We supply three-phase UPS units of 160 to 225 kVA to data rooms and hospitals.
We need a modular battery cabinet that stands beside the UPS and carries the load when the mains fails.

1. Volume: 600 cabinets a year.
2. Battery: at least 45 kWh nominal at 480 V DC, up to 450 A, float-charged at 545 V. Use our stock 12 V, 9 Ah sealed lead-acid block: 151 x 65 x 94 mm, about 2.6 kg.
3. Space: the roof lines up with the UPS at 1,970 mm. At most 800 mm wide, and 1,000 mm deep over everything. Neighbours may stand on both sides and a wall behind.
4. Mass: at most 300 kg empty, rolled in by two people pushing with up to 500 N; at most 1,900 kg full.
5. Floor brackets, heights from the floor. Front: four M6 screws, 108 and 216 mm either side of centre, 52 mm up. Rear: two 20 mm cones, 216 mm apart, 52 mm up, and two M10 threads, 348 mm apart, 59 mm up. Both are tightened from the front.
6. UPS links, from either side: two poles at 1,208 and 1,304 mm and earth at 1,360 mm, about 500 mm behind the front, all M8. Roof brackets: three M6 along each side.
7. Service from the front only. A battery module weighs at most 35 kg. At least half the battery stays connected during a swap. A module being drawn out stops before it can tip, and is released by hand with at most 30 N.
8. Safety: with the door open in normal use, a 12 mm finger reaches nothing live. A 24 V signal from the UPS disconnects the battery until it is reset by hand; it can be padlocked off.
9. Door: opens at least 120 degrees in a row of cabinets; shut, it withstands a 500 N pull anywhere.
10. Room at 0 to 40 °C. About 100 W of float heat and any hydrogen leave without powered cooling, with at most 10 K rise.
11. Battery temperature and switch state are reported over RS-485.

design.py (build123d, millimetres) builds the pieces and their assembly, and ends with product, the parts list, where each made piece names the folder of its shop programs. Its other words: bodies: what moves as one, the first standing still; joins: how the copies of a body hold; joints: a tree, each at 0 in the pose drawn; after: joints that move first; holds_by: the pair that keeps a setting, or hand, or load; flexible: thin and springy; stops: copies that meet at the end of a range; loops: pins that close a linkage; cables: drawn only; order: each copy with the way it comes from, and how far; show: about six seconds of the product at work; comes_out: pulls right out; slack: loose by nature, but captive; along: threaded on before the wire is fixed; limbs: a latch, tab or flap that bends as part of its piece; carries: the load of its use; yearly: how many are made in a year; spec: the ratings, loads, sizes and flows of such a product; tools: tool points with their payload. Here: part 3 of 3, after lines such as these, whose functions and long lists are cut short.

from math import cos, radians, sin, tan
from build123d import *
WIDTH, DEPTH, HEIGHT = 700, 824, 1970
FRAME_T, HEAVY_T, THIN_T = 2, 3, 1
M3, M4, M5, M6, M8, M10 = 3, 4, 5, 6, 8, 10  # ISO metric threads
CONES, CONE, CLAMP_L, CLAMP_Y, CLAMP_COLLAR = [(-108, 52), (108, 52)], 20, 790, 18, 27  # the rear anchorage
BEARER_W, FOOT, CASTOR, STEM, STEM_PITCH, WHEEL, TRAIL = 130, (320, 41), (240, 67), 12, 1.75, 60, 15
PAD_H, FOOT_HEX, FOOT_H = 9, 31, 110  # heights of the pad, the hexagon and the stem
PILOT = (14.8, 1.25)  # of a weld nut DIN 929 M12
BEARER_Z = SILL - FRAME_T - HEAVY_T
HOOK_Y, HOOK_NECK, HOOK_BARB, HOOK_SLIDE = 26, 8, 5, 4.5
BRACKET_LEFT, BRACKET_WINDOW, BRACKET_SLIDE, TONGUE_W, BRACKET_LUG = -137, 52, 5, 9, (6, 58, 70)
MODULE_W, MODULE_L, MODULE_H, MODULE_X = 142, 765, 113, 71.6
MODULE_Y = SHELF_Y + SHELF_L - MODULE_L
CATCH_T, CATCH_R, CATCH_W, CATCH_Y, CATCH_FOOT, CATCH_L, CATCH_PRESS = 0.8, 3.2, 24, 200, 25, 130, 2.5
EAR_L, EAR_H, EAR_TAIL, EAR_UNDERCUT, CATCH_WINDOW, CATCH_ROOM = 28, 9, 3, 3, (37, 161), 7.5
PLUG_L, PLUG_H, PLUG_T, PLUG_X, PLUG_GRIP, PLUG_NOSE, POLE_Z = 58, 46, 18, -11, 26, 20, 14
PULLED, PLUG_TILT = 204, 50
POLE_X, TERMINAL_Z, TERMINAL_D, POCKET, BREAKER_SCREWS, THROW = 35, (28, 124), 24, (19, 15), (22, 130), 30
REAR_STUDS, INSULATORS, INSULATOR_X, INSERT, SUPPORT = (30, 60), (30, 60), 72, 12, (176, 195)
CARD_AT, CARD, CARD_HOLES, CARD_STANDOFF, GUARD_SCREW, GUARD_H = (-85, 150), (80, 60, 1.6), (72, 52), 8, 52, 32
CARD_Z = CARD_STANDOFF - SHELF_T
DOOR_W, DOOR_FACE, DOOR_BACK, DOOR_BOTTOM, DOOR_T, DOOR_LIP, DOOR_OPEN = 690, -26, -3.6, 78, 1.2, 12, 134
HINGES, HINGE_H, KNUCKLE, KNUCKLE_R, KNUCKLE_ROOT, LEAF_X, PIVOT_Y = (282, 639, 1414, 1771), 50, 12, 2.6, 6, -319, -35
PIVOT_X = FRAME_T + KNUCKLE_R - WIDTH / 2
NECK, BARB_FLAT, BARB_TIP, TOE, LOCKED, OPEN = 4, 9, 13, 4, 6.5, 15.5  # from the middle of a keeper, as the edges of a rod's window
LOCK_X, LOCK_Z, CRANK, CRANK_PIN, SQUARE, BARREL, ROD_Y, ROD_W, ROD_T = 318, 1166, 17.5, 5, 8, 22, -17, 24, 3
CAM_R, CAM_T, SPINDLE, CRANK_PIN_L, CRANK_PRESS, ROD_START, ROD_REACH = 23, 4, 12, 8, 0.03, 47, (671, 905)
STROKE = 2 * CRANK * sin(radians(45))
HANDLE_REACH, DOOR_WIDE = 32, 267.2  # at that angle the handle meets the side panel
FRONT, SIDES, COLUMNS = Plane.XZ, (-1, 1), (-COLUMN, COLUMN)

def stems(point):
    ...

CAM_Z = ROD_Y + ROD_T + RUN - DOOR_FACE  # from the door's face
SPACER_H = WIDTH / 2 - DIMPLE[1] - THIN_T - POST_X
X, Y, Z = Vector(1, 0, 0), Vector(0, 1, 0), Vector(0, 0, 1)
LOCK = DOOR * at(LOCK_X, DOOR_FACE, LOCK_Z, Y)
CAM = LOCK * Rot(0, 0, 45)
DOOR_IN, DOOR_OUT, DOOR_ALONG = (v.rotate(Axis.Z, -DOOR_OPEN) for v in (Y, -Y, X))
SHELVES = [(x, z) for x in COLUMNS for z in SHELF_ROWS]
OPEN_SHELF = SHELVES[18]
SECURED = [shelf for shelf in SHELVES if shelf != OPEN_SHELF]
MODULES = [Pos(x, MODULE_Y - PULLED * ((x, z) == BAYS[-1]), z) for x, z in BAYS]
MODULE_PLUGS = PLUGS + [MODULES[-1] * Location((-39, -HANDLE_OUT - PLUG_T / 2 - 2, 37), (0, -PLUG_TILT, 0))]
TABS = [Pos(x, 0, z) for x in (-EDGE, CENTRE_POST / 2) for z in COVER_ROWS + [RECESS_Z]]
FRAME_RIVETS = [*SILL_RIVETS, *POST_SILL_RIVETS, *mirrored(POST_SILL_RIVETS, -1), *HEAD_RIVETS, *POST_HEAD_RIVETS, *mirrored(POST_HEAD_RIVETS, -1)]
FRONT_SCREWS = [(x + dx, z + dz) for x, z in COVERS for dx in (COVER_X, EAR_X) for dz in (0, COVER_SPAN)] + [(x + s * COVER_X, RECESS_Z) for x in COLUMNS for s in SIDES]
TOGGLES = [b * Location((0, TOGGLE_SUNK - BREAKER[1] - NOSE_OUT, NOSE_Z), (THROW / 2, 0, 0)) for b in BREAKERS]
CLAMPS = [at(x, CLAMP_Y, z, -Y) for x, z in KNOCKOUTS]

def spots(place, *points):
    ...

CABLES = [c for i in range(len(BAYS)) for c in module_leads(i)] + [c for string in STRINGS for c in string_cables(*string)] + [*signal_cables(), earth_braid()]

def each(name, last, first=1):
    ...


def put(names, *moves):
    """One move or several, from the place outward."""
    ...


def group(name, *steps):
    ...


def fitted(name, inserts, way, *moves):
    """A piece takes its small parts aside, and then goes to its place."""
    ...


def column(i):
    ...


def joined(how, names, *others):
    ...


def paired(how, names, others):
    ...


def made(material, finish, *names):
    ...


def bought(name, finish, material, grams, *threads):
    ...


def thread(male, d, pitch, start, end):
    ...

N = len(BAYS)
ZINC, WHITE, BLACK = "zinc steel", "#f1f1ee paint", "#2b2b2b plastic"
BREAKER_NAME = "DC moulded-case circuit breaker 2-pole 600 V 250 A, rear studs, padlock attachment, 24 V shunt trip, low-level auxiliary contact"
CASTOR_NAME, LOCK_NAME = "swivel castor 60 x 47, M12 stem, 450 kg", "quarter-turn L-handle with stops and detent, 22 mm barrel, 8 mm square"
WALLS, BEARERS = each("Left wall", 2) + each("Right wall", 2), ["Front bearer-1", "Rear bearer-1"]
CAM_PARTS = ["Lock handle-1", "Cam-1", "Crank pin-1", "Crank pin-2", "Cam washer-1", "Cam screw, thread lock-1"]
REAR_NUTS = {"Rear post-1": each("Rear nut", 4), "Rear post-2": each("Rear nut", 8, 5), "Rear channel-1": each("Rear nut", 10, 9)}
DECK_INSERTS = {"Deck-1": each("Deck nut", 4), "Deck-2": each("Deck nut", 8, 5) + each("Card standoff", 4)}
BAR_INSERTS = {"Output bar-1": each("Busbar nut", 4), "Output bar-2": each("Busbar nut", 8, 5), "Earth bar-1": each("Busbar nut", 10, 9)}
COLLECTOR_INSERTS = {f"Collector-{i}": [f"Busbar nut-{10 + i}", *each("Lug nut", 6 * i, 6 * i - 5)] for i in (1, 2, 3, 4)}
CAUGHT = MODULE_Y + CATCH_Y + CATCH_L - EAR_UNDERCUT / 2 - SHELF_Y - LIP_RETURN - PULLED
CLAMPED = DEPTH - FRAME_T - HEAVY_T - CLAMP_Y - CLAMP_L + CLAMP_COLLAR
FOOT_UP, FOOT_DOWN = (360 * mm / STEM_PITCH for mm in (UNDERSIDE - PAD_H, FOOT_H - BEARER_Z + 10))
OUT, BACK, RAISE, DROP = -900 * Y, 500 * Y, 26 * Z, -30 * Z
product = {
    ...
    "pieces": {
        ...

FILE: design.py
        **made("PC V0", "clear", "Isolation sheet"),
        **made("FR4", "green plastic", "Monitor card"),
        **{f"{n} screw": {"bought": "ISO7380 M5x8", "finish": ZINC} for n in ("Panel", "Earth", "Deck", "Bracket", "Cover")},
        **{n: {"bought": "ISO7380 M5x8"} for n in ("Hinge screw", "Cam screw, thread lock")},
        **{f"{n} nut": {"bought": "CLINCH M5", "finish": ZINC} for n in ("Shelf", "Post", "Rear", "Tab", "Deck", "Breaker")},
        **{f"{n} nut": {"bought": "CLINCH M6", "finish": ZINC} for n in ("Anchor", "Baying", "Lug")},

        **{n: {"bought": size, "finish": ZINC} for n, size in {
            "Frame rivet": "RIVET 5x5", "Cleat rivet": "RIVET 4x4", "Keeper rivet": "RIVET 4x4", "Tab screw": "ISO7380 M4x8", "Pin clip": "DIN6799 4",
            "Door standoff": "STANDOFF M4x20", "Card standoff": f"STANDOFF M3x{CARD_STANDOFF}", "Vent stud": "STUD M4x8", "Leaf stud": "STUD M4x8",
            "Door stud": "STUD M5x10", "Stiffener screw": "ISO7380 M4x8", "Card screw": "ISO7380 M3x6", "Breaker screw": "ISO4762 M5x55",
            "Insulator bolt": "ISO4017 M8x12", "Terminal bolt": "ISO4762 M8x60", "Long terminal bolt": "ISO4762 M8x90", "Busbar bolt": "ISO4017 M8x16",
            "Earth bolt": "ISO4017 M8x16", "Lug bolt": "ISO4017 M6x16", "Leaf nut": "ISO4032 M4", "Vent nut": "ISO4032 M4", "Door nut": "ISO4032 M5",
            "Rod clip": "DIN6799 5", "Crank pin": "ISO2338 5x8", "Cam washer": "ISO7089 M5", "Door washer": "ISO7089 M5", "Vent washer": "ISO7089 M4"}.items()},
        **{n: {"bought": size, "finish": "steel"} for n, size in {"Clamp rod": f"ROD M10x{CLAMP_L}", "Clamp nut": "ISO4032 M10"}.items()},
        "Hinge pin": bought("clevis pin 5 x 53, grooved for an E-clip", ZINC, "free-cutting steel 11SMnPb30", 9),
        "Panel standoff": bought("round weld nut M5, 12 x 8", "steel", "mild steel S235", 6, thread(False, M5, 0.8, [0, 0, SPACER_H], [0, 0, -1.5])),
        "Busbar nut": bought("self-clinching nut M8, knurled shank", ZINC, "steel C45", 4, thread(False, M8, 1.25, [0, 0, 5.5], [0, 0, -0.9])),
        "String fuse": bought("in-line fuse 14 x 51, 50 A 700 V DC, sleeved, with M6 tag", BLACK, "copper", 35),
        "Snap rivet": bought("snap rivet for a 4 mm hole", BLACK, "PA6 V0", 0.3),
        "Toothed washer": bought("toothed washer DIN 6798 A M5", ZINC, "spring steel", 0.3),
        "Busbar washer": bought("conical spring washer DIN 6796 M8", ZINC, "spring steel", 3),
        "Lug washer": bought("conical spring washer DIN 6796 M6", ZINC, "spring steel", 1.4),
        "Grommet": bought("snap-in cable bushing for a 15.9 mm hole, bore 12.7", BLACK, "PA6 V0", 1),
        "Weld nut": bought("weld nut DIN 929 M12", "steel", "mild steel S235", 14, thread(False, STEM, STEM_PITCH, [0, 0, -PILOT[1]], [0, 0, 10])),
        "Levelling foot": bought("levelling foot M12, 40 mm pad, 1000 kg", "steel", "mild steel S235", 200, thread(True, STEM, STEM_PITCH, [0, 0, FOOT_HEX], [0, 0, FOOT_H])),
        "Castor fork": bought(CASTOR_NAME, "blackened steel", "mild steel S235", 450, thread(True, STEM, STEM_PITCH, [0, 0, BEARER_Z], [0, 0, BEARER_Z + 18])),
        "Castor wheel": bought(CASTOR_NAME, "black plastic", "PA6", 140),
        "Battery pack": bought("VRLA battery pack 120 V 9 Ah, ten 12 V blocks, 63 A 600 V DC fuse", BLACK, "ABS V0", 26500),
        "Module plug": bought("battery connector 2-pole 600 V 75 A, touch-safe, socket", BLACK, "PC V0", 50),
        "Harness plug": bought("battery connector 2-pole 600 V 75 A, touch-safe, plug", BLACK, "PC V0", 45),
        "Breaker": bought(BREAKER_NAME, BLACK, "PBT-GF30 V0", 2400),
        "Breaker toggle": bought(BREAKER_NAME, "black plastic", "PBT-GF30 V0", 6),
        **{f"{n} insulator": bought(f"busbar standoff insulator M8 x {h}, 1000 V", "#a03020 plastic", "bakelite", 2 * h, thread(False, M8, 1.25, [0, 0, 0], [0, 0, INSERT]),
                                    thread(False, M8, 1.25, [0, 0, h], [0, 0, h - INSERT])) for n, h in zip(("Short", "Tall"), INSULATORS)},
        "Temperature probe": bought("NTC temperature probe 10k, self-adhesive", BLACK, "PBT-GF30 V0", 3),
        "Link plug": bought("6-pole signal connector in a flanged metal housing: 24 V DC supply, trip and RS-485 from the UPS", "nickel", "zinc", 25),
        "Lock body": bought(LOCK_NAME, "black paint", "zinc", 35, thread(True, BARREL, 1.5, [0, 0, 0], [0, 0, ROD_Y - 1 - DOOR_FACE])),
        "Lock handle": bought(LOCK_NAME, "black paint", "zinc", 140, thread(False, M5, 0.8, [0, 0, CAM_Z + CAM_T], [0, 0, CAM_Z + CAM_T - 12])),
        "Lock nut": bought("thin nut M22 x 1.5", ZINC, "mild steel S235", 10, thread(False, BARREL, 1.5, [0, 0, 0], [0, 0, 5])),
    },
    "bodies": {
        "frame": [],
        "door": ["Door skin-1", "Top rail-1", "Bottom rail-1", "Hinge stiffener-1", "Latch stiffener-1", "Lock body-1", "Lock nut-1", *[c for n, count in {
            "Door leaf": 4, "Leaf stud": 8, "Leaf nut": 8, "Door standoff": 18, "Stiffener screw": 18, "Vent": 2, "Vent strip": 2, "Vent stud": 8, "Vent washer": 8, "Vent nut": 8,
            "Door stud": 5, "Door washer": 5, "Door nut": 5, "Guide pin": 8, "Rod clip": 8}.items() for c in each(n, count)]],
        "cam": CAM_PARTS,
        "upper rod": ["Upper rod-1"],
        "lower rod": ["Lower rod-1"],
        "module": [f"{n}-{N}" for n in ("Module tray", "Battery pack", "Module lid", "Module catch", "Module handle")],
        "hanging plug": [f"Module plug-{N}"],
        **{f"clamp {i}": [f"Clamp rod-{i}", f"Clamp nut-{i}", f"Clamp nut-{i + 2}"] for i in (1, 2)},
        **{f"toggle {i}": [f"Breaker toggle-{i}"] for i in (1, 2)},
        **{f"wheel {i}": [f"Castor wheel-{i}"] for i in (1, 2, 3, 4)},
        **{f"foot {i}": [f"Levelling foot-{i}"] for i in (1, 2, 3, 4)},
    },
    # Sheet that laps is spot welded, as are a tray's tabs to its own ends; the walls are plug welded to base, top, centre post and rear channel;
    # recess corners, post ends and clamp nuts are MIG welded. Self-clinching parts, listed as pressed, hold by the sheet that flows into
    # their undercut. Plugs, listed as resting, also hang on their cables
    "joins": [
        *joined("weld", BEARERS + WALLS + ["Centre post-1", *REAR_NUTS], "Base-1"),
        *joined("weld", WALLS + list(REAR_NUTS), "Top-1"),
        *paired("weld", each("Weld nut", 4), 2 * BEARERS),
        *joined("weld", each("Weld nut", 8, 5), "Base-1"),
        *paired("weld", each("Clamp nut", 4), 2 * each("Clamp rod", 2)),
        *[j for i in (1, 2) for j in joined("weld", each("Shelf", 12 * i, 12 * i - 11) + [f"Deck-{i}", f"Hold-down-{i}"], f"Left wall-{i}", f"Right wall-{i}")],
        *paired("weld", WALLS, ["Hinge post-1", "Centre post-1", "Centre post-1", "Latch post-1"]),
        *paired("weld", WALLS, ["Rear post-1", "Rear channel-1", "Rear channel-1", "Rear post-2"]),
        ["Head plate-1", "Centre post-1", "weld"],
        *paired("weld", each("Breaker mount", 2) + each("Bar support", 2), 2 * each("Deck", 2)),
        *[j for i in (1, 2) for j in joined("weld", each("Recess side", 2 * i, 2 * i - 1), f"Recess floor-{i}", f"Recess hood-{i}")],
        *paired("weld", each("Panel standoff", 8), [post for post in ("Hinge post-1", "Rear post-1", "Latch post-1", "Rear post-2") for _ in SIDES]),
        *joined("press", each("Anchor nut", 4), "Front bearer-1"),
        *joined("press", each("Baying nut", 6), "Top-1"),
        *paired("press", each("Shelf nut", 24), each("Shelf", 24)),
        *paired("press", each("Post nut", 22), 9 * ["Hinge post-1"] + 6 * ["Centre post-1"] + 7 * ["Latch post-1"]),
        *[j for piece, nuts in (REAR_NUTS | DECK_INSERTS | BAR_INSERTS | COLLECTOR_INSERTS).items() for j in joined("press", nuts, piece)],
        *paired("press", each("Tab nut", 16), each("Cover tab", 14) + each("Recess cleat", 2)),
        *paired("press", each("Breaker nut", 4) + each("Busbar nut", 16, 15), sorted(2 * each("Breaker mount", 2)) + each("Bar support", 2)),
        *paired("snap", each("Grommet", 28), sorted(13 * WALLS[:2]) + WALLS[2:]),
        *paired("snap", each("Snap rivet", 8), 4 * ["Left wall-1"] + 4 * ["Right wall-2"]),
        ["Temperature probe-1", "Right wall-2", "glue"],
        *paired("weld", each("Module catch", N), each("Module lid", N)),
        *paired("weld", each("Module handle", N), each("Module tray", N)),
        *paired("snap", each("Module lid", N), each("Module tray", N)),
        *[[f"Module tray-{i + 1}", f"Shelf-{SHELVES.index((SECURED + [OPEN_SHELF])[i // 2]) + 1}", "rests"] for i in range(N - 1)],
        *[[f"{n} plug-{i + 1}", f"Securing bracket-{i // 2 + 1}", "rests"] for i in range(N - 2) for n in ("Module", "Harness")],
        *joined("rests", [f"Module plug-{N - 1}", f"Harness plug-{N - 1}"], f"Module handle-{N - 1}"),
        *joined("weld", ["Top rail-1", "Bottom rail-1"] + each("Vent", 2) + each("Guide pin", 8), "Door skin-1"),
        *joined("press", each("Door standoff", 18) + each("Vent stud", 8) + each("Leaf stud", 8) + each("Door stud", 5), "Door skin-1"),
        *joined("press", each("Crank pin", 2), "Cam-1"),
    ],
    "joints": [
        {"name": "module", "type": "slide", "on": "frame", "moves": "module", "at": MODULES[-1].position, "axis": -Y, "range": [-PULLED, MODULE_L + MODULE_Y - PULLED],
         "after": {"catch": CATCH_PRESS}, "comes_out": True},
        {"name": "leads", "type": "ball", "on": "module", "moves": "hanging plug", "at": spots(MODULE_PLUGS[-1], (PLUG_L, 0, 0))[0], "axis": Z, "slack": True},
        {"name": "door", "type": "hinge", "on": "frame", "moves": "door", "at": [PIVOT_X, PIVOT_Y, HINGES[0]], "axis": -Z, "range": [-DOOR_OPEN, DOOR_WIDE - DOOR_OPEN],
         "after": {"module": -PULLED}, "holds_by": "hand"},
        {"name": "handle", "type": "hinge", "on": "door", "moves": "cam", "at": LOCK.position, "axis": DOOR_OUT, "range": [0, 90], "holds_by": ["Lock body-1", "Lock handle-1"]},
        *[{"name": rod_name, "type": "slide", "on": "door", "moves": rod_name, "at": LOCK.position, "axis": s * Z, "range": [0, STROKE]} for rod_name, s in (("upper rod", -1), ("lower rod", 1))],
        *[{"name": f"breaker {i}", "type": "hinge", "on": "frame", "moves": f"toggle {i}", "at": place.position, "axis": -X, "range": [0, THROW],
           "holds_by": [f"Breaker-{i}", f"Breaker toggle-{i}"]} for i, place in enumerate(TOGGLES, 1)],
        *[{"name": f"clamp {i}", "type": "turn-slide", "on": "frame", "moves": f"clamp {i}", "at": place.position, "axis": Y, "range": [FRAME_T - CLAMP_Y, CLAMPED]} for i, place in enumerate(CLAMPS, 1)],
        *[{"name": f"castor {i}", "type": "hinge", "on": "frame", "moves": f"wheel {i}", "at": [x, y + TRAIL, WHEEL / 2], "axis": X} for i, (x, y) in enumerate(stems(CASTOR), 1)],
        # Screwed down, a foot stays on the floor and the cabinet rises off its castors
        *[{"name": f"foot {i}", "type": "screw", "on": "frame", "moves": f"foot {i}", "at": [x, y, BEARER_Z - 5], "axis": Z, "pitch": STEM_PITCH,
           "range": [-FOOT_DOWN, FOOT_UP], "comes_out": True} for i, (x, y) in enumerate(stems(FOOT), 1)],
    ],
    "limbs": [{"name": "catch", "of": f"Module catch-{N}", "box": [[-CATCH_W, 0, -1], [CATCH_W, CATCH_L + EAR_L + 1, EAR_H + 1]],
               "at": spots(MODULES[-1], (0, CATCH_Y, MODULE_H))[0], "axis": -X, "range": [0, CATCH_PRESS]}],
    "loops": [{"type": "slot", "between": [rod_name, "cam"], "at": spots(CAM, (s * CRANK, 0, CAM_Z - 1.5))[0], "axis": DOOR_IN, "along": DOOR_ALONG} for rod_name, s in (("upper rod", -1), ("lower rod", 1))],
    "stops": [
        {"joint": "module", "at": -PULLED, "between": [f"Module tray-{N}", f"Shelf-{SHELVES.index(OPEN_SHELF) + 1}"]},
        {"joint": "door", "at": -DOOR_OPEN, "between": ["Lower rod-1", "Keeper-2"]},
        *[{"joint": f"foot {i}", "at": FOOT_UP, "between": [f"Levelling foot-{i}", "Base-1"]} for i in (1, 2, 3, 4)],
    ],
    "cables": CABLES,
    "order": [  # the welded door is coated before its fittings go on, and the modules are loaded on site
        put("Base-1"), *fitted("Front bearer-1", each("Anchor nut", 4), (20 * Y, -60 * Z), -100 * Z), put("Rear bearer-1", -100 * Z),
        put(each("Weld nut", 4), -100 * Z), put(each("Weld nut", 8, 5), 50 * Z),
        put(each("Clamp rod", 2), -OUT), put(each("Clamp nut", 2), -10 * Y, -60 * Z), put(each("Clamp nut", 4, 3), (CLAMP_COLLAR + 10) * Y, -60 * Z),
        column(1), put("@column 1", 100 * Z), column(2), put("@column 2", 15 * Z, 400 * X),
        group("hinge post", put("Hinge post-1"), put(each("Panel standoff", 2), -30 * X), put(each("Post nut", 9), 10 * Y, 80 * X)),
        group("centre post", put("Centre post-1"), put(each("Post nut", 15, 10), 60 * Y), put("Recess cleat-1", 2.2 * Y, -50 * X),
              put(each("Cleat rivet", 2), -20 * Y), put("Tab nut-15", 60 * Y)),
        group("latch post", put("Latch post-1"), put(each("Panel standoff", 6, 5), 30 * X), put(each("Post nut", 22, 16), 10 * Y, -80 * X), put("Recess cleat-2", -80 * X),
              put(each("Keeper", 3), TOE * Z, 26 * Y, -60 * X), put(each("Cleat rivet", 4, 3) + each("Keeper rivet", 3), -20 * Y), put("Tab nut-16", 90 * Y)),
        put(["@hinge post"], -100 * Y), put("@centre post", -100 * Y), put("@latch post", -100 * Y),
        *[step for i, s in zip((1, 2), SIDES) for step in (
            group(f"rear post {i}", put(f"Rear post-{i}"), put(each("Panel standoff", 4 * i, 4 * i - 1), 30 * s * X), put(REAR_NUTS[f"Rear post-{i}"], -10 * Y, -80 * s * X)),
            put(f"@rear post {i}", 100 * Y))],
        *fitted("Rear channel-1", REAR_NUTS["Rear channel-1"], [-60 * Y], 100 * Y),
        put("Head plate-1", 120 * Z), *fitted("Top-1", each("Baying nut", 6), [-60 * Z], 100 * Z), put(each("Frame rivet", len(FRAME_RIVETS)), -30 * Y),
        put(each("Levelling foot", 4), -120 * Z), *[put([f"Castor fork-{i}", f"Castor wheel-{i}"], -110 * Z) for i in (1, 2, 3, 4)],
        put(each("Grommet", 26), 10 * X, OUT), put(each("Grommet", 28, 27), -10 * X, OUT),
        put(each("Short insulator", 4) + each("Tall insulator", 4), OUT), put(each("Insulator bolt", 8), BACK),
        *[step for bar, nuts in BAR_INSERTS.items() for step in fitted(bar, nuts, [30 * Y], -8 * Y, 750 * X)],
        put(each("Busbar washer", 4) + each("Busbar washer", 10, 9), OUT), put(each("Busbar bolt", 4) + each("Earth bolt", 2), OUT),
        *[step for i, x in ((2, -165), (1, -45), (4, -165), (3, -45)) for step in fitted(f"Collector-{i}", COLLECTOR_INSERTS[f"Collector-{i}"], [30 * Y], -12 * Y, x * X, OUT)],
        put(each("Busbar washer", 8, 5), OUT), put(each("Busbar bolt", 8, 5), OUT), put(each("String fuse", 12), OUT), put(each("Lug washer", 24), OUT), put(each("Lug bolt", 24), OUT),
        *[put([f"Breaker-{i}", f"Breaker toggle-{i}"], OUT) for i in (1, 2)], put(each("Breaker screw", 4) + each("Busbar washer", 18, 11), OUT),
        put(each("Terminal bolt", 4) + each("Long terminal bolt", 4), OUT), put(each("Terminal shield", 2), -60 * Y, (CARD_Z + 0.5) * Z, OUT), put(each("Deck screw", 6, 3), RAISE, OUT),
        put(["Monitor card-1", "Link plug-1"], RAISE, OUT), put(each("Card screw", 4) + each("Deck screw", 2), RAISE, OUT), put("Card guard-1", RAISE, OUT),
        put(each("Deck screw", 8, 7), 2 * RAISE, OUT), put("Temperature probe-1", -30 * X, -50 * Z, OUT),
        put("Back panel-1", 50 * Y),
        *[step for i, s, panels in zip((1, 2), SIDES, (["Side panel-1", "Port panel-1"], each("Side panel", 3, 2))) for step in (
            put(f"Isolation sheet-{i}", 50 * s * X), put(each("Snap rivet", 4 * i, 4 * i - 3), 50 * s * X), put(panels, HOOK_SLIDE * Y, 50 * s * X),
            put(each("Toothed washer", 4 * i, 4 * i - 3), 30 * s * X), put(each("Panel screw", 4 * i, 4 * i - 3), 30 * s * X))],
        put(each("Toothed washer", 18, 9), 30 * Y), put(each("Panel screw", 18, 9), 30 * Y),
        group("door", put("Door skin-1"), put(each("Door standoff", 18) + each("Vent stud", 8) + each("Leaf stud", 8) + each("Door stud", 5), 40 * DOOR_OUT),
              put(each("Vent", 2) + each("Vent washer", 8) + each("Guide pin", 8), 50 * DOOR_IN), put("Top rail-1", 50 * Z), put("Bottom rail-1", -50 * Z),
              put(each("Vent strip", 2) + each("Door washer", 5), 50 * DOOR_IN), put(each("Vent nut", 8) + each("Door nut", 5), 50 * DOOR_IN),
              put(["Lock body-1", "Lock handle-1"], 50 * DOOR_OUT), put("Lock nut-1", 9 * DOOR_IN, 8 * DOOR_IN - 4 * DOOR_ALONG, 30 * DOOR_IN),
              put(["Upper rod-1", "Lower rod-1"], 7 * DOOR_IN, -12 * DOOR_ALONG, 30 * DOOR_IN), put(each("Rod clip", 8), -20 * DOOR_ALONG, 30 * DOOR_IN),
              group("cam", put("Cam-1"), put(each("Crank pin", 2), 20 * DOOR_IN)), put("@cam", 4.2 * DOOR_IN, -12 * DOOR_ALONG, 30 * DOOR_IN),
              put("Cam washer-1", 30 * DOOR_IN), put("Cam screw, thread lock-1", 30 * DOOR_IN),
              put(each("Door leaf", 4), 16 * DOOR_IN, 18 * DOOR_ALONG, 50 * DOOR_IN), put(each("Leaf nut", 8), 50 * DOOR_IN),
              put("Hinge stiffener-1", 9 * DOOR_ALONG, 50 * DOOR_IN), put("Latch stiffener-1", -9 * DOOR_ALONG, 50 * DOOR_IN), put(each("Stiffener screw", 18), 30 * DOOR_IN)),
        put(each("Frame leaf", 4) + each("Toothed washer", 20, 19), -50 * Y), put(each("Hinge screw", 8) + each("Earth screw", 2), -50 * Y),
        put("@door", -100 * Y), put(each("Hinge pin", 4), 60 * Z), put(each("Pin clip", 4), -20 * X),
        *[step for i in range(1, N + 1) for step in (
            group(f"module {i}", put(f"Module tray-{i}"), put(f"Module handle-{i}", -30 * Y), put(f"Battery pack-{i}", 130 * Z),
                  *fitted(f"Module lid-{i}", [f"Module catch-{i}"], [30 * Z], 30 * Z)), put(f"@module {i}", OUT))],
        put(each("Securing bracket", len(SECURED)), -BRACKET_SLIDE * X, -100 * Y), put(each("Bracket screw", len(SECURED)), -100 * Y),
        *[step for i in range(1, len(TABS) + 1) for step in fitted(f"Cover tab-{i}", [f"Tab nut-{i}"], [20 * Y], 22 * X, -50 * Y)], put(each("Tab screw", len(TABS)), -30 * Y),
        put(each("Module plug", N), 16.5 * Z, -100 * Y), put(each("Harness plug", N - 1), -21 * X, 16.5 * Z, -100 * Y), put(f"Harness plug-{N}", -300 * Y),
        *[step for i in (1, 2) for step in (
            group(f"recess {i}", put(f"Recess floor-{i}"), put(each("Recess side", 2 * i, 2 * i - 1), 50 * Z), put(f"Recess hood-{i}", 200 * Z)), put(f"@recess {i}", OUT))],
        put(["Cover-1", "Cover-4"], -50 * Y), put("Cover-2", -6 * Z, -50 * Y), put(["Cover-3", "Cover-5"], -50 * Y), put(each("Cover screw", len(FRONT_SCREWS)), -30 * Y),
    ],

    "show": [
        {"move": {"module": CAUGHT - 1}, "seconds": 0.5}, {"move": {"catch": CATCH_PRESS}, "seconds": 0.2}, {"move": {"catch": 0}, "seconds": 0.2},
        {"move": {"module": -PULLED}, "seconds": 1}, {"move": {"breaker 1": THROW, "breaker 2": THROW}, "seconds": 0.4},
        {"move": {"door": -DOOR_OPEN}, "seconds": 1.4}, {"move": {"handle": 90}, "seconds": 0.6}, {"move": {"handle": 0}, "seconds": 0.5},
        {"move": {"door": 0}, "seconds": 1.2}, {"move": {"breaker 1": 0, "breaker 2": 0}, "seconds": 0.3}, {"move": {"module": 0}, "seconds": 0.7},
    ],
    "carries": [{"on": [f"Shelf-{SHELVES.index(OPEN_SHELF) + 1}"], "newtons": 600}],
    "spec": {
        "volts": 480, "ip": 20, "grams": 1650000, "rated_kg": N * 30, "size": [None, None, HEIGHT],  # the rated load is the 48 modules, not more on top of them
        "mates": [["Anchor nut-1", "M6"], ["Baying nut-1", "M6"], ["Busbar nut-1", "M8"]],
        # A swap undoes four cover screws, one bracket screw and, where a cover tab stands before the shelf, its screw; none is captive.
        "swap": {"pull": -Y, "grip": f"Module handle-{N}", "release": "catch", "tools": True, "undo": ["Bracket screw-1"]},
        "air": {"in": -Y, "watts": 100, "rise": 10, "inlet": 25, "m_s": 0.2},  # float charge, by convection
        "amps": {**dict.fromkeys(each("Output bar", 2), 500), **dict.fromkeys(COLLECTOR_INSERTS, 250)},
        "live": dict.fromkeys(each("Output bar", 2) + each("Collector", 4) + each("String fuse", 12), 545),
        "work": [{"drive": "handle", "by": "hand", "out": "upper rod", "travel": STROKE, "newtons": 70}],
    },
}
